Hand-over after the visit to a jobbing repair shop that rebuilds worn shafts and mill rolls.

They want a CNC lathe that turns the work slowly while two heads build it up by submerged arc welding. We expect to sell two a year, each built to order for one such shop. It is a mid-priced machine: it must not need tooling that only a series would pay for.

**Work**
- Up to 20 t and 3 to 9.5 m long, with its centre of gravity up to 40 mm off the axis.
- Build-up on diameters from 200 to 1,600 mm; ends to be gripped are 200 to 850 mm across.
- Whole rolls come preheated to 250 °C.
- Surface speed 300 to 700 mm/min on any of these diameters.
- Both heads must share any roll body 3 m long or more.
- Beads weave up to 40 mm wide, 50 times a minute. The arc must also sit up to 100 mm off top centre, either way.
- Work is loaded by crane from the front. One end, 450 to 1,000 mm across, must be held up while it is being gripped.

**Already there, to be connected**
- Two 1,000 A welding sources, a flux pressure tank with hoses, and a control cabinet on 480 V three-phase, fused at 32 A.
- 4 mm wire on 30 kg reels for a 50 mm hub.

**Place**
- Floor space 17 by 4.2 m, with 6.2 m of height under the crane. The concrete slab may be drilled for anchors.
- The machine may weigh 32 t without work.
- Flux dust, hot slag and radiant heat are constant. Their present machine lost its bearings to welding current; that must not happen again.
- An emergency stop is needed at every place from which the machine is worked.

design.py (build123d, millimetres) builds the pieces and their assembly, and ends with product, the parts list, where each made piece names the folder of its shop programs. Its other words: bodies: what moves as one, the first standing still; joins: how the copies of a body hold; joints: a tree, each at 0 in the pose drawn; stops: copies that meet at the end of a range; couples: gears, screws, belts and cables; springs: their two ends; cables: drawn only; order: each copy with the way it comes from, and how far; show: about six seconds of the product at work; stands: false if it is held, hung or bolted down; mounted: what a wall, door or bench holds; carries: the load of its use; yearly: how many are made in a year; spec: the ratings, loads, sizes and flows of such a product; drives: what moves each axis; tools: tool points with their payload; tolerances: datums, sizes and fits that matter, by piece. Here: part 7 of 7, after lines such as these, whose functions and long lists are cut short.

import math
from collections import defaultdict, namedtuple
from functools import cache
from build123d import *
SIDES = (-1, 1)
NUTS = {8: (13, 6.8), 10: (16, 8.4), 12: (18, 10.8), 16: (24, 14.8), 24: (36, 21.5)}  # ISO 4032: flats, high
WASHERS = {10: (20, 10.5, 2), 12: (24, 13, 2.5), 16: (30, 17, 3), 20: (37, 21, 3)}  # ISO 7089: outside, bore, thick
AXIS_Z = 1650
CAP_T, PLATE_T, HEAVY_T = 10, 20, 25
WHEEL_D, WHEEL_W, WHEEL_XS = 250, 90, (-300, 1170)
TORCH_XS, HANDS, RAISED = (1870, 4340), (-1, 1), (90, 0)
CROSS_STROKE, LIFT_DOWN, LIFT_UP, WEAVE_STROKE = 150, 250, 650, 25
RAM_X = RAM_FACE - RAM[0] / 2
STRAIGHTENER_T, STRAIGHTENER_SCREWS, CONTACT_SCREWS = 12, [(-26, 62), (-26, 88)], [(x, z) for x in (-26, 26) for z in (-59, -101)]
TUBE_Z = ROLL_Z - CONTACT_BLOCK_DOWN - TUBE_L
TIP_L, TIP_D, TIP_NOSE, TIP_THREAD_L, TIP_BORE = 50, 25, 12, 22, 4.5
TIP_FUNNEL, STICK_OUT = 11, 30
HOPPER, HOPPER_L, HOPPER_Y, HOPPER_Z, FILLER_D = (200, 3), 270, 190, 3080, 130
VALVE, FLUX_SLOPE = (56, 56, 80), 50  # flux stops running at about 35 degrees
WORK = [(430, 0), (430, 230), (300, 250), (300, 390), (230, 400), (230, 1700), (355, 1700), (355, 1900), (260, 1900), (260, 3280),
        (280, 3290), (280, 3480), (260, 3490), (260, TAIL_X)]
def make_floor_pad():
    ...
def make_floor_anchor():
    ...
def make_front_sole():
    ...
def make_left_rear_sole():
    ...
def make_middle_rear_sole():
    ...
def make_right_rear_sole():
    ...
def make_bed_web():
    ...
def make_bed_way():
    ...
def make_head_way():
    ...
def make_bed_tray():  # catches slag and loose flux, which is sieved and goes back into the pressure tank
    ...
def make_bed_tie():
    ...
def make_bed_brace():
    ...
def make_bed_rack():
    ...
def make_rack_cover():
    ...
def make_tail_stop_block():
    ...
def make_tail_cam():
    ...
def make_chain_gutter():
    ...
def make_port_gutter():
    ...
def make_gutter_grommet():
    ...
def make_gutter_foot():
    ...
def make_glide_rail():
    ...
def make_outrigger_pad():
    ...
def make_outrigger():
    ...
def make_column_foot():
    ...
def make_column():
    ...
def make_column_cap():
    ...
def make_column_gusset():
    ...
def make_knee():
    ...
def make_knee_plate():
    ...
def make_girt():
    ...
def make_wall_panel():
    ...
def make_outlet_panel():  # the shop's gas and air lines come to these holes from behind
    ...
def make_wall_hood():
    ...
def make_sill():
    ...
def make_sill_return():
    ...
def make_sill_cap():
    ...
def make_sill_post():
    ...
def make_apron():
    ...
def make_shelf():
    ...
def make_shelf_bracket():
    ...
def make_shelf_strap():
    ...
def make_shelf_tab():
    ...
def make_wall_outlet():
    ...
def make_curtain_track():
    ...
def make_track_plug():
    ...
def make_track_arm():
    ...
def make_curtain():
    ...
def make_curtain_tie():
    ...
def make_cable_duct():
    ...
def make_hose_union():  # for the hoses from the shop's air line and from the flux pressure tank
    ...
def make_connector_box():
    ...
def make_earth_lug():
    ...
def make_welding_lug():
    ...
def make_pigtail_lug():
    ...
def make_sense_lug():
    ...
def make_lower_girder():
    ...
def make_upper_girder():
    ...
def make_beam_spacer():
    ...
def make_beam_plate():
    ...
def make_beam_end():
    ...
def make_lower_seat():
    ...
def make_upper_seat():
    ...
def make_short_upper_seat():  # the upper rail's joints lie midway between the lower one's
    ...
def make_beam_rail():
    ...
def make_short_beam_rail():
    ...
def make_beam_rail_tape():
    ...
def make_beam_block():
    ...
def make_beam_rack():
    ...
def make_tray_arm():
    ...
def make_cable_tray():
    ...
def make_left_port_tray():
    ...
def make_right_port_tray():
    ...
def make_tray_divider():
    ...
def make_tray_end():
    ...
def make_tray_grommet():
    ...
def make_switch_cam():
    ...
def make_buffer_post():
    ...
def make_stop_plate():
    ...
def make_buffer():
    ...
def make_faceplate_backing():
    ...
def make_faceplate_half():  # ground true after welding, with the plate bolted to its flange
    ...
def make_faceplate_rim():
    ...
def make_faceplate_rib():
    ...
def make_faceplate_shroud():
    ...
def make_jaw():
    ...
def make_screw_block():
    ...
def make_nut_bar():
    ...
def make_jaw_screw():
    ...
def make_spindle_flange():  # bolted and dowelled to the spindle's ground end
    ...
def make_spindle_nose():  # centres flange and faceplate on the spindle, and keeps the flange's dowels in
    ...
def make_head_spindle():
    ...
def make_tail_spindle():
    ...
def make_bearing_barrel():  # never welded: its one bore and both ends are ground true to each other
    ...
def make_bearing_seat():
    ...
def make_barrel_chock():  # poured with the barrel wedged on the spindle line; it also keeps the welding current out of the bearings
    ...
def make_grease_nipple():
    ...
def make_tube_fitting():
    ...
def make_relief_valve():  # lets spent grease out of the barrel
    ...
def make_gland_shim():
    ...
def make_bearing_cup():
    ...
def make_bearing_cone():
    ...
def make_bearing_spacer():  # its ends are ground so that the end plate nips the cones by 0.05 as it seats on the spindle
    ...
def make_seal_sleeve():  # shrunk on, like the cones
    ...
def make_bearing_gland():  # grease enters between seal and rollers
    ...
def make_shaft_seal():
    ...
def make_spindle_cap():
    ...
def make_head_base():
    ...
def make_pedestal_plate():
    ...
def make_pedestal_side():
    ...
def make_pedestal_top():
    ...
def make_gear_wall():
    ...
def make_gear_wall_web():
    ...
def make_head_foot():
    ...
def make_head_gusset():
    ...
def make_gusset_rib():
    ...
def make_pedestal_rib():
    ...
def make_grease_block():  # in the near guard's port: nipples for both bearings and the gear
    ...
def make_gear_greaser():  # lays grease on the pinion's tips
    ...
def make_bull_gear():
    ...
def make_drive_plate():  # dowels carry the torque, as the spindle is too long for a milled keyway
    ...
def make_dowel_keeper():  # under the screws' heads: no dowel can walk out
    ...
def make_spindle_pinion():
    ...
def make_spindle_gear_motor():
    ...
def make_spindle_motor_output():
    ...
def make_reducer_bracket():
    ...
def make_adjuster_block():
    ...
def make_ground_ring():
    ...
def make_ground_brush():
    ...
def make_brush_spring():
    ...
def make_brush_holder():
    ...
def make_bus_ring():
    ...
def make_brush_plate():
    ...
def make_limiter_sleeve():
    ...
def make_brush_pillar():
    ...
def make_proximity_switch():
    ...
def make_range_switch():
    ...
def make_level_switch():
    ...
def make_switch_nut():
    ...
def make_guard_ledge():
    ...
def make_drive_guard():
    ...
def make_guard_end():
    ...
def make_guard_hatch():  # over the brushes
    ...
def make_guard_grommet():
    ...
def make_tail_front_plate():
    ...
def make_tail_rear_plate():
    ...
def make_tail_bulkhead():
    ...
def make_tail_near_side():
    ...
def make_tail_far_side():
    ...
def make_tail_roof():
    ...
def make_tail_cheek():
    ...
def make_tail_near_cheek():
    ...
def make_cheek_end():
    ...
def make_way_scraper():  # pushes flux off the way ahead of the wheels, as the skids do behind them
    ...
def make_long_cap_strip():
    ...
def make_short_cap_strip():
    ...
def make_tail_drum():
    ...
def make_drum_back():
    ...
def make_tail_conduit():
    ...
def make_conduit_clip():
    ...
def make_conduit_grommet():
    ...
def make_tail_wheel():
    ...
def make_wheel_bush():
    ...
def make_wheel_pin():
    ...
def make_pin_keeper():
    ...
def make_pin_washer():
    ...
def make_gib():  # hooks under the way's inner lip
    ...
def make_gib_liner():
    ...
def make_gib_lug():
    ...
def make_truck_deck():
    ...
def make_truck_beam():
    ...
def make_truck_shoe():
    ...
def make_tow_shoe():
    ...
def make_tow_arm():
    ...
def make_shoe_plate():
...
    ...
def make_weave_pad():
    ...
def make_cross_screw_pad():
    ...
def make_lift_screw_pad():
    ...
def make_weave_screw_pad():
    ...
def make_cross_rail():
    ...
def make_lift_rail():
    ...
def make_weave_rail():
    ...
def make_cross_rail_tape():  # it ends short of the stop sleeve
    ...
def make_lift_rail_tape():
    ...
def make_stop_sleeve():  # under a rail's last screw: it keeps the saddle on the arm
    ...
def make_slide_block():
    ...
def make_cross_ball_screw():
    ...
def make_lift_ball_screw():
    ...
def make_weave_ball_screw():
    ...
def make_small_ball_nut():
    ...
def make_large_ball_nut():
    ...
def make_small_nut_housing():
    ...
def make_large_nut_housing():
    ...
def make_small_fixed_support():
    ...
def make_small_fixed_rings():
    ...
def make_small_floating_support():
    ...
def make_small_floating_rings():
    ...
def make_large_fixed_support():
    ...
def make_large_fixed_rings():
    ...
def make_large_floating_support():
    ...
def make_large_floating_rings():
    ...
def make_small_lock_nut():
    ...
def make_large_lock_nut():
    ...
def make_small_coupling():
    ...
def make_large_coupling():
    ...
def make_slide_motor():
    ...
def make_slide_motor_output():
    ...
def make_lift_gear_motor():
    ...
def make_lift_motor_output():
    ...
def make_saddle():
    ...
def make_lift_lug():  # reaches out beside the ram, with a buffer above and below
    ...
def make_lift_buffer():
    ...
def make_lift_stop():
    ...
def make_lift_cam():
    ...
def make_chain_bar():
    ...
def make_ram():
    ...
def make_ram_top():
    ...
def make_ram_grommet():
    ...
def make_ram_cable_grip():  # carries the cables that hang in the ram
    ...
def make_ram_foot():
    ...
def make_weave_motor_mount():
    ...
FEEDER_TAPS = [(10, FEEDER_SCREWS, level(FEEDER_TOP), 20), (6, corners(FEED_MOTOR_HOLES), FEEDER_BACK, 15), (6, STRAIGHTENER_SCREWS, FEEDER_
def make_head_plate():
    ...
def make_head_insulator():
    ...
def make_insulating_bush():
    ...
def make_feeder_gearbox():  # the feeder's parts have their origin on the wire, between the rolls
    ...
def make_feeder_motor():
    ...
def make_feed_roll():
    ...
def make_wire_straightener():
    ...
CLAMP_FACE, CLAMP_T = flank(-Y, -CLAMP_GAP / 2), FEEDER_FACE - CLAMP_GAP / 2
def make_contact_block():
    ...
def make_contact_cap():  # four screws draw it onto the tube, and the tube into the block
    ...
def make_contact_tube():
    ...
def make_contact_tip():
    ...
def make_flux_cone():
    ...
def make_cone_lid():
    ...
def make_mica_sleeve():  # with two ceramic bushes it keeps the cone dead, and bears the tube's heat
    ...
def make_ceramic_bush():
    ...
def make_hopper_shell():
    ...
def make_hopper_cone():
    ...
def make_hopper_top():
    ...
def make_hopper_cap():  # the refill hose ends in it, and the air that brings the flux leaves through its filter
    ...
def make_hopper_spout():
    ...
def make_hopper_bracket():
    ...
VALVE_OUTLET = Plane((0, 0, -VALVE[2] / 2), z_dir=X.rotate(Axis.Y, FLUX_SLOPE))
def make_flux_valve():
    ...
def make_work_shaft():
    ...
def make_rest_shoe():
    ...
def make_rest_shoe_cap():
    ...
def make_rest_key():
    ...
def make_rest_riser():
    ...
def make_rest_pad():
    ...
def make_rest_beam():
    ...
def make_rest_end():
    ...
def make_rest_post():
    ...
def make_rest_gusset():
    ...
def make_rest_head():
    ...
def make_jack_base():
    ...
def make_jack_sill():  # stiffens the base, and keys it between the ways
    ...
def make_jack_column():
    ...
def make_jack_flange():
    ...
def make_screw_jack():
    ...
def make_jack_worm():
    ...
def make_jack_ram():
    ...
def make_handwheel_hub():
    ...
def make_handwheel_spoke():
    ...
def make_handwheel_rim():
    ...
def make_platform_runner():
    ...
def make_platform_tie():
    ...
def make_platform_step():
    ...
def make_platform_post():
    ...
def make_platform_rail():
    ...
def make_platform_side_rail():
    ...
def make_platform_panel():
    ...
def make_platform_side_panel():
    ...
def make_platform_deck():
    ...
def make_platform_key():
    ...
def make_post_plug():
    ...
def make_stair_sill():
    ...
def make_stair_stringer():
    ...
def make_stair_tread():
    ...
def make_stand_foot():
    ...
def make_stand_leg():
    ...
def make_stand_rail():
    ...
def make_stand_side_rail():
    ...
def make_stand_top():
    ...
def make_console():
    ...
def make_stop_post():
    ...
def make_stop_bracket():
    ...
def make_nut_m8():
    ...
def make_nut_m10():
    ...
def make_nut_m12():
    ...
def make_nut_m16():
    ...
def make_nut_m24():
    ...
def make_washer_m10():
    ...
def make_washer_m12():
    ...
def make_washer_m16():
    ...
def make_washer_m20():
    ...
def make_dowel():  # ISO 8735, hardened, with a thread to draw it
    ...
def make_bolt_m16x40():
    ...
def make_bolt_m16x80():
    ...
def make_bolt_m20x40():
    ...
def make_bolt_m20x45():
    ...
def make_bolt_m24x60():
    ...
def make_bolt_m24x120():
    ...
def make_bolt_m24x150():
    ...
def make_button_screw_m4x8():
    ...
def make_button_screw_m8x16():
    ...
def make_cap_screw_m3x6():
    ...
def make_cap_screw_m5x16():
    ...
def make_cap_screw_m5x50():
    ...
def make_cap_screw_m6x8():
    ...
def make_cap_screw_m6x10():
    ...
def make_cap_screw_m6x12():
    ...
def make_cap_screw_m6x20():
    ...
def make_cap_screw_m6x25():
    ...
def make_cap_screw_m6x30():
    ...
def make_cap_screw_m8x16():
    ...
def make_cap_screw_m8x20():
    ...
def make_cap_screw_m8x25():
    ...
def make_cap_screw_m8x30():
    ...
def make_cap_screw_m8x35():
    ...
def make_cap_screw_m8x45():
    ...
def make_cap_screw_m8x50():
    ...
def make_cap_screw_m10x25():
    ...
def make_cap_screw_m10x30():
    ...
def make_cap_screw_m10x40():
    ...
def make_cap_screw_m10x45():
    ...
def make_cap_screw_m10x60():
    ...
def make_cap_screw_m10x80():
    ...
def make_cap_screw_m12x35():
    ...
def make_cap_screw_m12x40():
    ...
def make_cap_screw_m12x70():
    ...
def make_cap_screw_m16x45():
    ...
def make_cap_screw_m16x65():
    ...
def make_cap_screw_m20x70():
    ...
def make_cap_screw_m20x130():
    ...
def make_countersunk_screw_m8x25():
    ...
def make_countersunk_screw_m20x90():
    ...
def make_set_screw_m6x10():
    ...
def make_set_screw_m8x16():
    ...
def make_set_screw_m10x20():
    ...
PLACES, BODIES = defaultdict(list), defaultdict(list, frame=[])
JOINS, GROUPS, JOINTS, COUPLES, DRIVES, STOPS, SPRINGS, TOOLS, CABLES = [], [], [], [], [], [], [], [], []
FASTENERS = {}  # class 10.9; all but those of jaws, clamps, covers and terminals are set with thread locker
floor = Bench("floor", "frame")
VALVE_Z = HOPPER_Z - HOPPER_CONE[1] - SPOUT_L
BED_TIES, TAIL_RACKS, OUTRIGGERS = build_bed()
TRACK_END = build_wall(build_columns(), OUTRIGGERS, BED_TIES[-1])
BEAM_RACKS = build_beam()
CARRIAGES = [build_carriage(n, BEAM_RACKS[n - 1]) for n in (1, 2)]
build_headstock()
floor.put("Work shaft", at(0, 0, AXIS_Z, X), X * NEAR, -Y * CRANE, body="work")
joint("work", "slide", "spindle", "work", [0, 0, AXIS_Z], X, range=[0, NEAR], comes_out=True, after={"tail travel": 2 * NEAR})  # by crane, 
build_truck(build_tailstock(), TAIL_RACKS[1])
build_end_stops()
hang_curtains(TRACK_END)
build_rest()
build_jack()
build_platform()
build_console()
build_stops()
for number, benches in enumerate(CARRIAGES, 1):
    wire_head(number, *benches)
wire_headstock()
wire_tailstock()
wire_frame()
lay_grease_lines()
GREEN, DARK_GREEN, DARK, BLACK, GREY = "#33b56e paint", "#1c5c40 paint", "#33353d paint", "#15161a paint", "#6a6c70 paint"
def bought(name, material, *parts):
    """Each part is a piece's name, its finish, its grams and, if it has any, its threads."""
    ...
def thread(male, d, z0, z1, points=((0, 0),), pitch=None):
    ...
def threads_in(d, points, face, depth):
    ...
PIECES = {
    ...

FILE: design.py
    **bought("submerged arc wire feeder, gear motor 42 V 200 W, wire 3 to 6 mm, 1500 A", "aluminium",
             ("Feeder gearbox", "aluminium", 7500, [tap for taps in FEEDER_TAPS for tap in threads_in(*taps)]), ("Feeder motor", "#5e2248 paint", 8500), ("Feed roll", "steel", 480),
             ("Wire straightener", "zinc steel", 1900), ("Contact block", "brass", 700, threads_in(8, CONTACT_SCREWS, CLAMP_FACE, CLAMP_T)), ("Contact cap", "brass", 750)),
    **bought("mica tube 94 x 2, 500 C", "mica", ("Mica sleeve", "#b9a77c paint", 24)),
    **bought("ceramic shoulder bush M6", "ceramic", ("Ceramic bush", "white paint", 2)),
    **bought("lead screw jack 150 kN with self-locking worm gearbox, 1 mm a turn, stroke 420, vee head", "cast iron", ("Screw jack", DARK, 62000), ("Jack worm", "steel", 3500), ("Jack ram", "blackened steel", 33000)),
    **bought("flux solenoid valve 24 V 8 W, bore 15", "aluminium", ("Flux valve", "aluminium", 700, thread(True, 24, 0, 20))),
    **bought("welding curtain of glass fabric with eyelets, 1660 high", "fabric", ("Curtain", "#7d7b8c fabric", 1500)),
    **bought("tie of glass webbing 8 x 2", "fabric", ("Curtain tie", "black fabric", 9)),
    "Work shaft": {"bought": "customer's forged shaft 520 x 7000", "material": "steel", "finish": "steel", "grams": 12500000, "prop": True},
    **{f"Nut M{d}": {"bought": f"ISO4032 M{d}"} for d in NUTS},
    **{f"Washer M{d}": {"bought": f"ISO7089 M{d}"} for d in WASHERS},
    **FASTENERS,
    **bought("countersunk socket screw M20 x 90, 10.9", "steel", ("Countersunk screw M20x90", "blackened steel", 265, thread(True, 20, -11, -90))),
}


def weld_pass(n):
    """A quarter turn of the work under both arcs, with a step along it and a stroke of the weave."""
    heads = {f"{axis} {head}": value for head, start in enumerate(BEAD_STARTS, 1)
             for axis, value in (("travel", start + WEAVE_STROKE * n / 2), ("weave", SIDES[n % 2] * WEAVE_STROKE), ("feed", 540 * n), ("reel", 72 * n))}
    return {"move": {"spindle": -90 * n, "tail spindle": -90 * n, **heads}, "seconds": 0.7, "steady": True}


def tail_back(mm):
    return {"tail travel": mm, **{f"tail wheel {k}": math.degrees(2 * mm / WHEEL_D) for k in (1, 2, 3, 4)}}


FLUX_OUT = Vector(RAM_X, HOPPER_Y, VALVE_Z) + VALVE_OUTLET.from_local_coords((0, 0, VALVE[2] - 2 * CAP_T))
FLOWS = [{"of": "welding flux", "bar": 0, "in": ram.point(RAM_X, HOPPER_Y, HOPPER_Z + HOPPER_L), "out": ram.point(*FLUX_OUT), "bore": 12} for _, ram in CARRIAGES]
BEAD_STARTS, BEAD_LEAD = (650, 1400), 25  # the arcs burn ahead of the top, so that each pool freezes level
WELD_LIFT = round(AXIS_Z + math.sqrt(WORK[-1][0] ** 2 - BEAD_LEAD ** 2) - TUBE_Z + TIP_L + STICK_OUT)
SHOW = [
    {"move": {"lift 1": 300, "lift 2": 460, **tail_back(150)}, "seconds": 0.8},
    {"move": {"travel 1": BEAD_STARTS[0], "travel 2": BEAD_STARTS[1], "cross 1": -BEAD_LEAD, "cross 2": -BEAD_LEAD, **tail_back(0)}, "seconds": 1.1},
    {"move": {"lift 1": WELD_LIFT - RAISED[0], "lift 2": WELD_LIFT - RAISED[1]}, "seconds": 0.7},
    *[weld_pass(n) for n in (1, 2, 3, 4)],
    {"move": {"lift 1": 200, "lift 2": 290, "weave 1": 0, "weave 2": 0}, "seconds": 0.6},
]


def copies(name, piece):
    return [place * piece for place in PLACES[name]]


def named(*pieces):
    return [f"{piece}-{k + 1}" for piece in pieces for k in range(len(PLACES[piece]))]


if __name__ == "__main__":
    assembly = Compound(children=[
        *copies("Floor anchor", make_floor_anchor()),  # Floor anchor
        *copies("Floor pad", make_floor_pad()),  # Floor pad
        *copies("Front sole", make_front_sole()),  # Front sole
        *copies("Bolt M20x40", make_bolt_m20x40()),  # Bolt M20x40
        *copies("Nut M24", make_nut_m24()),  # Nut M24
        *copies("Bed web", make_bed_web()),  # Bed web
        *copies("Head way", make_head_way()),  # Head way
        *copies("Bed way", make_bed_way()),  # Bed way
        *copies("Left rear sole", make_left_rear_sole()),  # Left rear sole
        *copies("Middle rear sole", make_middle_rear_sole()),  # Middle rear sole
        *copies("Right rear sole", make_right_rear_sole()),  # Right rear sole
        *copies("Bed tie", make_bed_tie()),  # Bed tie
        *copies("Bed brace", make_bed_brace()),  # Bed brace
        *copies("Bed tray", make_bed_tray()),  # Bed tray
        *copies("Bed rack", make_bed_rack()),  # Bed rack
        *copies("Rack cover", make_rack_cover()),  # Rack cover
        *copies("Cap screw M12x70", make_cap_screw_m12x70()),  # Cap screw M12x70
        *copies("Tail cam", make_tail_cam()),  # Tail cam
        *copies("Tail stop block", make_tail_stop_block()),  # Tail stop block
        *copies("Buffer", make_buffer()),  # Buffer
        *copies("Outrigger pad", make_outrigger_pad()),  # Outrigger pad
        *copies("Outrigger", make_outrigger()),  # Outrigger
        *copies("Bolt M20x45", make_bolt_m20x45()),  # Bolt M20x45
        *copies("Gutter foot", make_gutter_foot()),  # Gutter foot
        *copies("Chain gutter", make_chain_gutter()),  # Chain gutter
        *copies("Port gutter", make_port_gutter()),  # Port gutter
        *copies("Gutter grommet", make_gutter_grommet()),  # Gutter grommet
        *copies("Glide rail", make_glide_rail()),  # Glide rail
        *copies("Tail chain lower run", make_tail_chain_lower_run()),  # Tail chain lower run
        *copies("Cap screw M8x20", make_cap_screw_m8x20()),  # Cap screw M8x20
        *copies("Nut M8", make_nut_m8()),  # Nut M8
        *copies("Column foot", make_column_foot()),  # Column foot
        *copies("Column", make_column()),  # Column
        *copies("Column cap", make_column_cap()),  # Column cap
        *copies("Column gusset", make_column_gusset()),  # Column gusset
        *copies("Knee", make_knee()),  # Knee
        *copies("Knee plate", make_knee_plate()),  # Knee plate
        *copies("Bolt M24x60", make_bolt_m24x60()),  # Bolt M24x60
        *copies("Cable duct", make_cable_duct()),  # Cable duct
        *copies("Hose union", make_hose_union()),  # Hose union
        *copies("Connector box", make_connector_box()),  # Connector box
        *copies("Cap screw M6x10", make_cap_screw_m6x10()),  # Cap screw M6x10
        *copies("Earth lug", make_earth_lug()),  # Earth lug
        *copies("Cap screw M6x8", make_cap_screw_m6x8()),  # Cap screw M6x8
        *copies("Stop bracket", make_stop_bracket()),  # Stop bracket
        *copies("Stop station", make_stop_station()),  # Stop station
        *copies("Stop button", make_stop_button()),  # Stop button
        *copies("Cap screw M6x12", make_cap_screw_m6x12()),  # Cap screw M6x12
        *copies("Sill post", make_sill_post()),  # Sill post
        *copies("Sill", make_sill()),  # Sill
        *copies("Sill cap", make_sill_cap()),  # Sill cap
        *copies("Sill return", make_sill_return()),  # Sill return
        *copies("Apron", make_apron()),  # Apron
        *copies("Girt", make_girt()),  # Girt
        *copies("Wall panel", make_wall_panel()),  # Wall panel
        *copies("Wall hood", make_wall_hood()),  # Wall hood
        *copies("Outlet panel", make_outlet_panel()),  # Outlet panel
        *copies("Wall outlet", make_wall_outlet()),  # Wall outlet
        *copies("Shelf strap", make_shelf_strap()),  # Shelf strap
        *copies("Shelf bracket", make_shelf_bracket()),  # Shelf bracket
        *copies("Shelf", make_shelf()),  # Shelf
        *copies("Shelf tab", make_shelf_tab()),  # Shelf tab
        *copies("Track arm", make_track_arm()),  # Track arm
        *copies("Curtain track", make_curtain_track()),  # Curtain track
        *copies("Track plug", make_track_plug()),  # Track plug
        *copies("Lower girder", make_lower_girder()),  # Lower girder
        *copies("Beam spacer", make_beam_spacer()),  # Beam spacer
        *copies("Upper girder", make_upper_girder()),  # Upper girder
        *copies("Beam plate", make_beam_plate()),  # Beam plate
        *copies("Beam end", make_beam_end()),  # Beam end
        *copies("Lower seat", make_lower_seat()),  # Lower seat
        *copies("Short upper seat", make_short_upper_seat()),  # Short upper seat
        *copies("Upper seat", make_upper_seat()),  # Upper seat
        *copies("Tray arm", make_tray_arm()),  # Tray arm
        *copies("Cable tray", make_cable_tray()),  # Cable tray
        *copies("Tray divider", make_tray_divider()),  # Tray divider
        *copies("Left port tray", make_left_port_tray()),  # Left port tray
        *copies("Right port tray", make_right_port_tray()),  # Right port tray
        *copies("Tray end", make_tray_end()),  # Tray end
        *copies("Tray grommet", make_tray_grommet()),  # Tray grommet
        *copies("Beam chain lower run", make_beam_chain_lower_run()),  # Beam chain lower run
        *copies("Rear beam chain lower run", make_rear_beam_chain_lower_run()),  # Rear beam chain lower run
        *copies("Beam rail", make_beam_rail()),  # Beam rail
        *copies("Cap screw M12x40", make_cap_screw_m12x40()),  # Cap screw M12x40
        *copies("Beam rail tape", make_beam_rail_tape()),  # Beam rail tape
        *copies("Short beam rail", make_short_beam_rail()),  # Short beam rail
        *copies("Beam rack", make_beam_rack()),  # Beam rack
        *copies("Cap screw M8x45", make_cap_screw_m8x45()),  # Cap screw M8x45
        *copies("Carriage plate", make_carriage_plate()),  # Carriage plate
        *copies("Carriage arm", make_carriage_arm()),  # Carriage arm
        *copies("Arm gusset", make_arm_gusset()),  # Arm gusset
        *copies("Cross pad", make_cross_pad()),  # Cross pad
        *copies("Cross screw pad", make_cross_screw_pad()),  # Cross screw pad
        *copies("Arm nose", make_arm_nose()),  # Arm nose
        *copies("Cabinet deck", make_cabinet_deck()),  # Cabinet deck
        *copies("Cabinet front", make_cabinet_front()),  # Cabinet front
        *copies("Cabinet back", make_cabinet_back()),  # Cabinet back
        *copies("Cabinet rail", make_cabinet_rail()),  # Cabinet rail
        *copies("Cabinet roof", make_cabinet_roof()),  # Cabinet roof
        *copies("Chain trough", make_chain_trough()),  # Chain trough
        *copies("Range tab", make_range_tab()),  # Range tab
        *copies("Short tow plate", make_short_tow_plate()),  # Short tow plate
        *copies("Reel post", make_reel_post()),  # Reel post
        *copies("Conduit bracket", make_conduit_bracket()),  # Conduit bracket
        *copies("Hose arm", make_hose_arm()),  # Hose arm
        *copies("Beam block", make_beam_block()),  # Beam block
        *copies("Cap screw M10x40", make_cap_screw_m10x40()),  # Cap screw M10x40
        *copies("Proximity switch", make_proximity_switch()),  # Proximity switch
        *copies("Switch nut", make_switch_nut()),  # Switch nut
        *copies("Range switch", make_range_switch()),  # Range switch
        *copies("Arc lamp", make_arc_lamp()),  # Arc lamp
        *copies("Cable gland", make_cable_gland()),  # Cable gland
        *copies("Servo drive", make_servo_drive()),  # Servo drive
        *copies("Feed controller", make_feed_controller()),  # Feed controller
        *copies("Standoff", make_standoff()),  # Standoff
        *copies("Head board", make_head_board()),  # Head board
        *copies("Cap screw M3x6", make_cap_screw_m3x6()),  # Cap screw M3x6
        *copies("Cabinet gasket", make_cabinet_gasket()),  # Cabinet gasket
        *copies("Cabinet cover", make_cabinet_cover()),  # Cabinet cover
        *copies("Button screw M4x8", make_button_screw_m4x8()),  # Button screw M4x8
        *copies("Cross rail", make_cross_rail()),  # Cross rail
        *copies("Cap screw M8x30", make_cap_screw_m8x30()),  # Cap screw M8x30
        *copies("Cross rail tape", make_cross_rail_tape()),  # Cross rail tape
        *copies("Cross ball screw", make_cross_ball_screw()),  # Cross ball screw
        *copies("Small ball nut", make_small_ball_nut()),  # Small ball nut
        *copies("Small nut housing", make_small_nut_housing()),  # Small nut housing
        *copies("Cap screw M6x20", make_cap_screw_m6x20()),  # Cap screw M6x20
        *copies("Small fixed support", make_small_fixed_support()),  # Small fixed support
        *copies("Small fixed rings", make_small_fixed_rings()),  # Small fixed rings
        *copies("Small lock nut", make_small_lock_nut()),  # Small lock nut
        *copies("Small floating support", make_small_floating_support()),  # Small floating support
        *copies("Small floating rings", make_small_floating_rings()),  # Small floating rings
        *copies("Small coupling", make_small_coupling()),  # Small coupling
        *copies("Cap screw M5x50", make_cap_screw_m5x50()),  # Cap screw M5x50
        *copies("Slide motor", make_slide_motor()),  # Slide motor
        *copies("Slide motor output", make_slide_motor_output()),  # Slide motor output
        *copies("Cap screw M5x16", make_cap_screw_m5x16()),  # Cap screw M5x16
        *copies("Cross chain lower run", make_cross_chain_lower_run()),  # Cross chain lower run
        *copies("Ram", make_ram()),  # Ram
        *copies("Lift pad", make_lift_pad()),  # Lift pad
        *copies("Lift screw pad", make_lift_screw_pad()),  # Lift screw pad
        *copies("Lift cam", make_lift_cam()),  # Lift cam
        *copies("Lift stop", make_lift_stop()),  # Lift stop
        *copies("Ram top", make_ram_top()),  # Ram top
        *copies("Ram foot", make_ram_foot()),  # Ram foot
        *copies("Weave pad", make_weave_pad()),  # Weave pad
        *copies("Weave screw pad", make_weave_screw_pad()),  # Weave screw pad
        *copies("Weave motor mount", make_weave_motor_mount()),  # Weave motor mount
        *copies("Hopper bracket", make_hopper_bracket()),  # Hopper bracket
        *copies("Hopper shell", make_hopper_shell()),  # Hopper shell
        *copies("Hopper top", make_hopper_top()),  # Hopper top
        *copies("Hopper cone", make_hopper_cone()),  # Hopper cone
        *copies("Hopper spout", make_hopper_spout()),  # Hopper spout
        *copies("Flux valve", make_flux_valve()),  # Flux valve
        *copies("Hopper cap", make_hopper_cap()),  # Hopper cap
        *copies("Level switch", make_level_switch()),  # Level switch
        *copies("Ram cable grip", make_ram_cable_grip()),  # Ram cable grip
        *copies("Ram grommet", make_ram_grommet()),  # Ram grommet
        *copies("Lift rail", make_lift_rail()),  # Lift rail
        *copies("Lift rail tape", make_lift_rail_tape()),  # Lift rail tape
        *copies("Weave rail", make_weave_rail()),  # Weave rail
        *copies("Lift ball screw", make_lift_ball_screw()),  # Lift ball screw
        *copies("Large ball nut", make_large_ball_nut()),  # Large ball nut
        *copies("Large nut housing", make_large_nut_housing()),  # Large nut housing
        *copies("Cap screw M8x25", make_cap_screw_m8x25()),  # Cap screw M8x25
        *copies("Large fixed support", make_large_fixed_support()),  # Large fixed support
        *copies("Large fixed rings", make_large_fixed_rings()),  # Large fixed rings
        *copies("Large lock nut", make_large_lock_nut()),  # Large lock nut
        *copies("Large floating support", make_large_floating_support()),  # Large floating support
        *copies("Large floating rings", make_large_floating_rings()),  # Large floating rings
        *copies("Large coupling", make_large_coupling()),  # Large coupling
        *copies("Cap screw M10x80", make_cap_screw_m10x80()),  # Cap screw M10x80
        *copies("Lift gear motor", make_lift_gear_motor()),  # Lift gear motor
        *copies("Lift motor output", make_lift_motor_output()),  # Lift motor output
        *copies("Weave ball screw", make_weave_ball_screw()),  # Weave ball screw
        *copies("Slide block", make_slide_block()),  # Slide block
        *copies("Head plate", make_head_plate()),  # Head plate
        *copies("Head insulator", make_head_insulator()),  # Head insulator
        *copies("Feeder gearbox", make_feeder_gearbox()),  # Feeder gearbox
        *copies("Feed roll", make_feed_roll()),  # Feed roll
        *copies("Feeder motor", make_feeder_motor()),  # Feeder motor
        *copies("Wire straightener", make_wire_straightener()),  # Wire straightener
        *copies("Cap screw M6x25", make_cap_screw_m6x25()),  # Cap screw M6x25
        *copies("Contact block", make_contact_block()),  # Contact block
        *copies("Cap screw M6x30", make_cap_screw_m6x30()),  # Cap screw M6x30
        *copies("Contact tube", make_contact_tube()),  # Contact tube
        *copies("Contact cap", make_contact_cap()),  # Contact cap
        *copies("Cap screw M8x50", make_cap_screw_m8x50()),  # Cap screw M8x50
        *copies("Cone lid", make_cone_lid()),  # Cone lid
        *copies("Cap screw M8x35", make_cap_screw_m8x35()),  # Cap screw M8x35
        *copies("Mica sleeve", make_mica_sleeve()),  # Mica sleeve
        *copies("Contact tip", make_contact_tip()),  # Contact tip
        *copies("Flux cone", make_flux_cone()),  # Flux cone
        *copies("Ceramic bush", make_ceramic_bush()),  # Ceramic bush
        *copies("Insulating bush", make_insulating_bush()),  # Insulating bush
        *copies("Washer M10", make_washer_m10()),  # Washer M10
        *copies("Cap screw M10x60", make_cap_screw_m10x60()),  # Cap screw M10x60
        *copies("Saddle", make_saddle()),  # Saddle
        *copies("Chain bar", make_chain_bar()),  # Chain bar
        *copies("Lift lug", make_lift_lug()),  # Lift lug
        *copies("Lift buffer", make_lift_buffer()),  # Lift buffer
        *copies("Stop sleeve", make_stop_sleeve()),  # Stop sleeve
        *copies("Cross cable chain", make_cross_cable_chain()),  # Cross cable chain
        *copies("Travel gear motor", make_travel_gear_motor()),  # Travel gear motor
        *copies("Travel motor output", make_travel_motor_output()),  # Travel motor output
        *copies("Travel pinion", make_travel_pinion()),  # Travel pinion
        *copies("Set screw M6x10", make_set_screw_m6x10()),  # Set screw M6x10
        *copies("Cap screw M10x30", make_cap_screw_m10x30()),  # Cap screw M10x30
        *copies("Beam cable chain", make_beam_cable_chain()),  # Beam cable chain
        *copies("Cap screw M8x16", make_cap_screw_m8x16()),  # Cap screw M8x16
        *copies("Reel axle", make_reel_axle()),  # Reel axle
        *copies("Reel hub", make_reel_hub()),  # Reel hub
        *copies("Wire reel", make_wire_reel()),  # Wire reel
        *copies("Reel nut", make_reel_nut()),  # Reel nut
        *copies("Long tow plate", make_long_tow_plate()),  # Long tow plate
        *copies("Rear beam cable chain", make_rear_beam_cable_chain()),  # Rear beam cable chain
        *copies("Head base", make_head_base()),  # Head base
        *copies("Gear wall", make_gear_wall()),  # Gear wall
        *copies("Bearing seat", make_bearing_seat()),  # Bearing seat
        *copies("Gear wall web", make_gear_wall_web()),  # Gear wall web
        *copies("Pedestal plate", make_pedestal_plate()),  # Pedestal plate
        *copies("Pedestal side", make_pedestal_side()),  # Pedestal side
        *copies("Pedestal top", make_pedestal_top()),  # Pedestal top
        *copies("Guard ledge", make_guard_ledge()),  # Guard ledge
        *copies("Head foot", make_head_foot()),  # Head foot
        *copies("Head gusset", make_head_gusset()),  # Head gusset
        *copies("Gusset rib", make_gusset_rib()),  # Gusset rib
        *copies("Pedestal rib", make_pedestal_rib()),  # Pedestal rib
        *copies("Brush pillar", make_brush_pillar()),  # Brush pillar
        *copies("Adjuster block", make_adjuster_block()),  # Adjuster block
        *copies("Grease block", make_grease_block()),  # Grease block
        *copies("Head spindle", make_head_spindle()),  # Head spindle
        *copies("Bearing spacer", make_bearing_spacer()),  # Bearing spacer
        *copies("Bearing barrel", make_bearing_barrel()),  # Bearing barrel
        *copies("Bearing cup", make_bearing_cup()),  # Bearing cup
        *copies("Bearing cone", make_bearing_cone()),  # Bearing cone
        *copies("Seal sleeve", make_seal_sleeve()),  # Seal sleeve
        *copies("Gland shim", make_gland_shim()),  # Gland shim
        *copies("Bearing gland", make_bearing_gland()),  # Bearing gland
        *copies("Cap screw M16x65", make_cap_screw_m16x65()),  # Cap screw M16x65
        *copies("Shaft seal", make_shaft_seal()),  # Shaft seal
        *copies("Barrel chock", make_barrel_chock()),  # Barrel chock
        *copies("Relief valve", make_relief_valve()),  # Relief valve
        *copies("Tube fitting", make_tube_fitting()),  # Tube fitting
        *copies("Spindle flange", make_spindle_flange()),  # Spindle flange
        *copies("Dowel", make_dowel()),  # Dowel
        *copies("Spindle nose", make_spindle_nose()),  # Spindle nose
        *copies("Cap screw M20x130", make_cap_screw_m20x130()),  # Cap screw M20x130
        *copies("Grease nipple", make_grease_nipple()),  # Grease nipple
        *copies("Spindle gear motor", make_spindle_gear_motor()),  # Spindle gear motor
        *copies("Spindle motor output", make_spindle_motor_output()),  # Spindle motor output
        *copies("Spindle pinion", make_spindle_pinion()),  # Spindle pinion
        *copies("Set screw M10x20", make_set_screw_m10x20()),  # Set screw M10x20
        *copies("Reducer bracket", make_reducer_bracket()),  # Reducer bracket
        *copies("Gear greaser", make_gear_greaser()),  # Gear greaser
        *copies("Cap screw M16x45", make_cap_screw_m16x45()),  # Cap screw M16x45
        *copies("Washer M20", make_washer_m20()),  # Washer M20
        *copies("Bolt M16x80", make_bolt_m16x80()),  # Bolt M16x80
        *copies("Nut M16", make_nut_m16()),  # Nut M16
        *copies("Bull gear", make_bull_gear()),  # Bull gear
        *copies("Drive plate", make_drive_plate()),  # Drive plate
        *copies("Dowel keeper", make_dowel_keeper()),  # Dowel keeper
        *copies("Cap screw M20x70", make_cap_screw_m20x70()),  # Cap screw M20x70
        *copies("Ground ring", make_ground_ring()),  # Ground ring
        *copies("Brush plate", make_brush_plate()),  # Brush plate
        *copies("Bus ring", make_bus_ring()),  # Bus ring
        *copies("Welding lug", make_welding_lug()),  # Welding lug
        *copies("Washer M12", make_washer_m12()),  # Washer M12
        *copies("Cap screw M12x35", make_cap_screw_m12x35()),  # Cap screw M12x35

        *copies("Nut M12", make_nut_m12()),  # Nut M12
        *copies("Sense lug", make_sense_lug()),  # Sense lug
        *copies("Pigtail lug", make_pigtail_lug()),  # Pigtail lug
        *copies("Cap screw M10x25", make_cap_screw_m10x25()),  # Cap screw M10x25
        *copies("Nut M10", make_nut_m10()),  # Nut M10
        *copies("Brush holder", make_brush_holder()),  # Brush holder
        *copies("Limiter sleeve", make_limiter_sleeve()),  # Limiter sleeve
        *copies("Cap screw M10x45", make_cap_screw_m10x45()),  # Cap screw M10x45
        *copies("Brush spring", make_brush_spring()),  # Brush spring
        *copies("Ground brush", make_ground_brush()),  # Ground brush
        *copies("Drive guard", make_drive_guard()),  # Drive guard
        *copies("Guard end", make_guard_end()),  # Guard end
        *copies("Guard hatch", make_guard_hatch()),  # Guard hatch
        *copies("Guard grommet", make_guard_grommet()),  # Guard grommet
        *copies("Button screw M8x16", make_button_screw_m8x16()),  # Button screw M8x16
        *copies("Faceplate half", make_faceplate_half()),  # Faceplate half
        *copies("Faceplate backing", make_faceplate_backing()),  # Faceplate backing
        *copies("Faceplate rim", make_faceplate_rim()),  # Faceplate rim
        *copies("Faceplate rib", make_faceplate_rib()),  # Faceplate rib
        *copies("Faceplate shroud", make_faceplate_shroud()),  # Faceplate shroud
        *copies("Jaw", make_jaw()),  # Jaw
        *copies("Nut bar", make_nut_bar()),  # Nut bar
        *copies("Screw block", make_screw_block()),  # Screw block
        *copies("Bolt M24x150", make_bolt_m24x150()),  # Bolt M24x150
        *copies("Bolt M24x120", make_bolt_m24x120()),  # Bolt M24x120
        *copies("Jaw screw", make_jaw_screw()),  # Jaw screw
        *copies("Countersunk screw M20x90", make_countersunk_screw_m20x90()),  # Countersunk screw M20x90
        *copies("Work shaft", make_work_shaft()),  # Work shaft
        *copies("Tail bulkhead", make_tail_bulkhead()),  # Tail bulkhead
        *copies("Tail near side", make_tail_near_side()),  # Tail near side
        *copies("Tail far side", make_tail_far_side()),  # Tail far side
        *copies("Tail front plate", make_tail_front_plate()),  # Tail front plate
        *copies("Tail rear plate", make_tail_rear_plate()),  # Tail rear plate
        *copies("Tail roof", make_tail_roof()),  # Tail roof
        *copies("Tail cheek", make_tail_cheek()),  # Tail cheek
        *copies("Tail near cheek", make_tail_near_cheek()),  # Tail near cheek
        *copies("Cheek end", make_cheek_end()),  # Cheek end
        *copies("Long cap strip", make_long_cap_strip()),  # Long cap strip
        *copies("Short cap strip", make_short_cap_strip()),  # Short cap strip
        *copies("Gib lug", make_gib_lug()),  # Gib lug
        *copies("Pin keeper", make_pin_keeper()),  # Pin keeper
        *copies("Tail drum", make_tail_drum()),  # Tail drum
        *copies("Drum back", make_drum_back()),  # Drum back
        *copies("Tail conduit", make_tail_conduit()),  # Tail conduit
        *copies("Conduit clip", make_conduit_clip()),  # Conduit clip
        *copies("Conduit grommet", make_conduit_grommet()),  # Conduit grommet
        *copies("Tail wheel", make_tail_wheel()),  # Tail wheel
        *copies("Wheel bush", make_wheel_bush()),  # Wheel bush
        *copies("Wheel pin", make_wheel_pin()),  # Wheel pin
        *copies("Pin washer", make_pin_washer()),  # Pin washer
        *copies("Bolt M16x40", make_bolt_m16x40()),  # Bolt M16x40
        *copies("Way scraper", make_way_scraper()),  # Way scraper
        *copies("Tail spindle", make_tail_spindle()),  # Tail spindle
        *copies("Spindle cap", make_spindle_cap()),  # Spindle cap
        *copies("Jog station", make_jog_station()),  # Jog station
        *copies("Way oiler", make_way_oiler()),  # Way oiler
        *copies("Gib", make_gib()),  # Gib
        *copies("Gib liner", make_gib_liner()),  # Gib liner
        *copies("Washer M16", make_washer_m16()),  # Washer M16
        *copies("Countersunk screw M8x25", make_countersunk_screw_m8x25()),  # Countersunk screw M8x25
        *copies("Truck deck", make_truck_deck()),  # Truck deck
        *copies("Truck shoe", make_truck_shoe()),  # Truck shoe
        *copies("Shoe plate", make_shoe_plate()),  # Shoe plate
        *copies("Tow shoe", make_tow_shoe()),  # Tow shoe
        *copies("Truck beam", make_truck_beam()),  # Truck beam
        *copies("Truck skid", make_truck_skid()),  # Truck skid
        *copies("Truck scanner", make_truck_scanner()),  # Truck scanner
        *copies("Truck box", make_truck_box()),  # Truck box
        *copies("Tail gear motor", make_tail_gear_motor()),  # Tail gear motor
        *copies("Tail motor output", make_tail_motor_output()),  # Tail motor output
        *copies("Tail pinion", make_tail_pinion()),  # Tail pinion
        *copies("Set screw M8x16", make_set_screw_m8x16()),  # Set screw M8x16
        *copies("Tow arm", make_tow_arm()),  # Tow arm
        *copies("Tail cable chain", make_tail_cable_chain()),  # Tail cable chain
        *copies("Disc spring stack", make_disc_spring_stack()),  # Disc spring stack
        *copies("Spring rod", make_spring_rod()),  # Spring rod
        *copies("Shoe plug", make_shoe_plug()),  # Shoe plug
        *copies("Stop plate", make_stop_plate()),  # Stop plate
        *copies("Buffer post", make_buffer_post()),  # Buffer post
        *copies("Switch cam", make_switch_cam()),  # Switch cam
        *copies("Curtain", make_curtain()),  # Curtain
        *copies("Curtain tie", make_curtain_tie()),  # Curtain tie
        *copies("Rest beam", make_rest_beam()),  # Rest beam
        *copies("Rest end", make_rest_end()),  # Rest end
        *copies("Rest riser", make_rest_riser()),  # Rest riser
        *copies("Rest pad", make_rest_pad()),  # Rest pad
        *copies("Rest shoe", make_rest_shoe()),  # Rest shoe
        *copies("Rest shoe cap", make_rest_shoe_cap()),  # Rest shoe cap
        *copies("Rest key", make_rest_key()),  # Rest key
        *copies("Rest post", make_rest_post()),  # Rest post
        *copies("Rest gusset", make_rest_gusset()),  # Rest gusset
        *copies("Rest head", make_rest_head()),  # Rest head
        *copies("Jack base", make_jack_base()),  # Jack base
        *copies("Jack sill", make_jack_sill()),  # Jack sill
        *copies("Jack column", make_jack_column()),  # Jack column
        *copies("Jack flange", make_jack_flange()),  # Jack flange
        *copies("Screw jack", make_screw_jack()),  # Screw jack
        *copies("Jack worm", make_jack_worm()),  # Jack worm
        *copies("Jack ram", make_jack_ram()),  # Jack ram
        *copies("Handwheel hub", make_handwheel_hub()),  # Handwheel hub
        *copies("Handwheel spoke", make_handwheel_spoke()),  # Handwheel spoke
        *copies("Handwheel rim", make_handwheel_rim()),  # Handwheel rim
        *copies("Platform runner", make_platform_runner()),  # Platform runner
        *copies("Platform tie", make_platform_tie()),  # Platform tie
        *copies("Platform key", make_platform_key()),  # Platform key
        *copies("Platform post", make_platform_post()),  # Platform post
        *copies("Platform step", make_platform_step()),  # Platform step
        *copies("Platform rail", make_platform_rail()),  # Platform rail
        *copies("Platform side rail", make_platform_side_rail()),  # Platform side rail
        *copies("Platform panel", make_platform_panel()),  # Platform panel
        *copies("Platform side panel", make_platform_side_panel()),  # Platform side panel
        *copies("Platform deck", make_platform_deck()),  # Platform deck
        *copies("Stair stringer", make_stair_stringer()),  # Stair stringer
        *copies("Stair tread", make_stair_tread()),  # Stair tread
        *copies("Stair sill", make_stair_sill()),  # Stair sill
        *copies("Post plug", make_post_plug()),  # Post plug
        *copies("Stand foot", make_stand_foot()),  # Stand foot
        *copies("Stand leg", make_stand_leg()),  # Stand leg
        *copies("Stand rail", make_stand_rail()),  # Stand rail
        *copies("Stand side rail", make_stand_side_rail()),  # Stand side rail
        *copies("Stand top", make_stand_top()),  # Stand top
        *copies("Console", make_console()),  # Console
        *copies("Stop post", make_stop_post()),  # Stop post
    ])

product = {
    "name": "Two-head CNC submerged arc welding lathe",
    "yearly": 2,
    "pieces": PIECES,
    "bodies": BODIES,
    "joins": JOINS,
    "joints": JOINTS,
    "stops": STOPS,
    "couples": COUPLES,
    "springs": SPRINGS,
    "drives": DRIVES,
    "tools": TOOLS,
    "tolerances": {"together": [["Head spindle", "Spindle flange"], ["Tail spindle", "Spindle flange"], ["Head spindle", "Drive plate"], ["Bull gear", "Drive plate"], ["Screw block", "Faceplate half"]]},  # the dowels' holes
    # The control cabinet, the two 1000 A welding sources and the flux pressure tank stand apart: their cables end at the connector box, and their hoses at the unions.
    # Rails: 480 V three-phase with earth, from the cabinet's 32 A fuses and contactor; 24 V 5 A from the cabinet for console, index switch, stops and the truck's box;
    #   on each carriage 24 V 3 A from its servo drive, and 42 V 10 A from its welding source's auxiliary winding, on a cable of its own to the feed controller;
    #   welding current 44 V 1000 A a head, on two 240 mm2 cables to the contact block, and back through work, jaws, faceplate, flange, spindle, drive plate, gear,
    #   ground ring, six brushes, bus ring and four such cables. These faces are bolted bare; resin insulates both barrels, so that no loop closes through bearings or teeth.
    # Spindle motor (11 A) and tail motor (3.5 A), each with brake and encoder: the cabinet's drives, one orange cable each.
    # Tail limit switch, scanner, jog station, its stop and the oiler: the truck's box, one cable through the tail chain. The key switch locks the travel out while work is chucked.
    # Travel (2.5 A), cross (1.2 A), lift with brake (2 A) and weave (1.2 A) motors and their encoders: the carriage's servo drive, one cable each;
    #   the drive has the orange 480 V cable and the green one for bus and safe torque off, both through the beam chain.
    # Wire feeder (4.8 A): the feed controller, on the drive's bus. It reads the arc voltage between a lead from the contact cap, which goes on in the feeder's cable,
    #   and one from the bus ring, which goes on from the connector box in the 42 V cable.
    # Flux valve, arc lamp, and the end, lift, range and flux level switches: the head board, behind its 1 A fuse. A low level opens the pressure tank's valve, and stops the arc if it stays.
    # Earth: a wire and a screw of its own from the connector box to the frame, from each servo drive to its carriage, and from the tail motor to the truck.
    # The ten stop buttons lie in series on the cabinet's safety relay, which drops the contactor, the welding sources and every drive's torque.
    "cables": CABLES,
    "order": GROUPS + floor.steps,
    "show": SHOW,
    "carries": [{"on": ["Head spindle-1", "Tail spindle-1"], "newtons": 75000}],  # what a 20 t roll weighs more than the shaft
    "stands": False,
    "mounted": named("Floor anchor", "Floor pad", "Outrigger pad", "Stand foot"),
    "spec": {"grams": 27000000, "volts": 480, "watts": 12500, "flows": FLOWS},
}
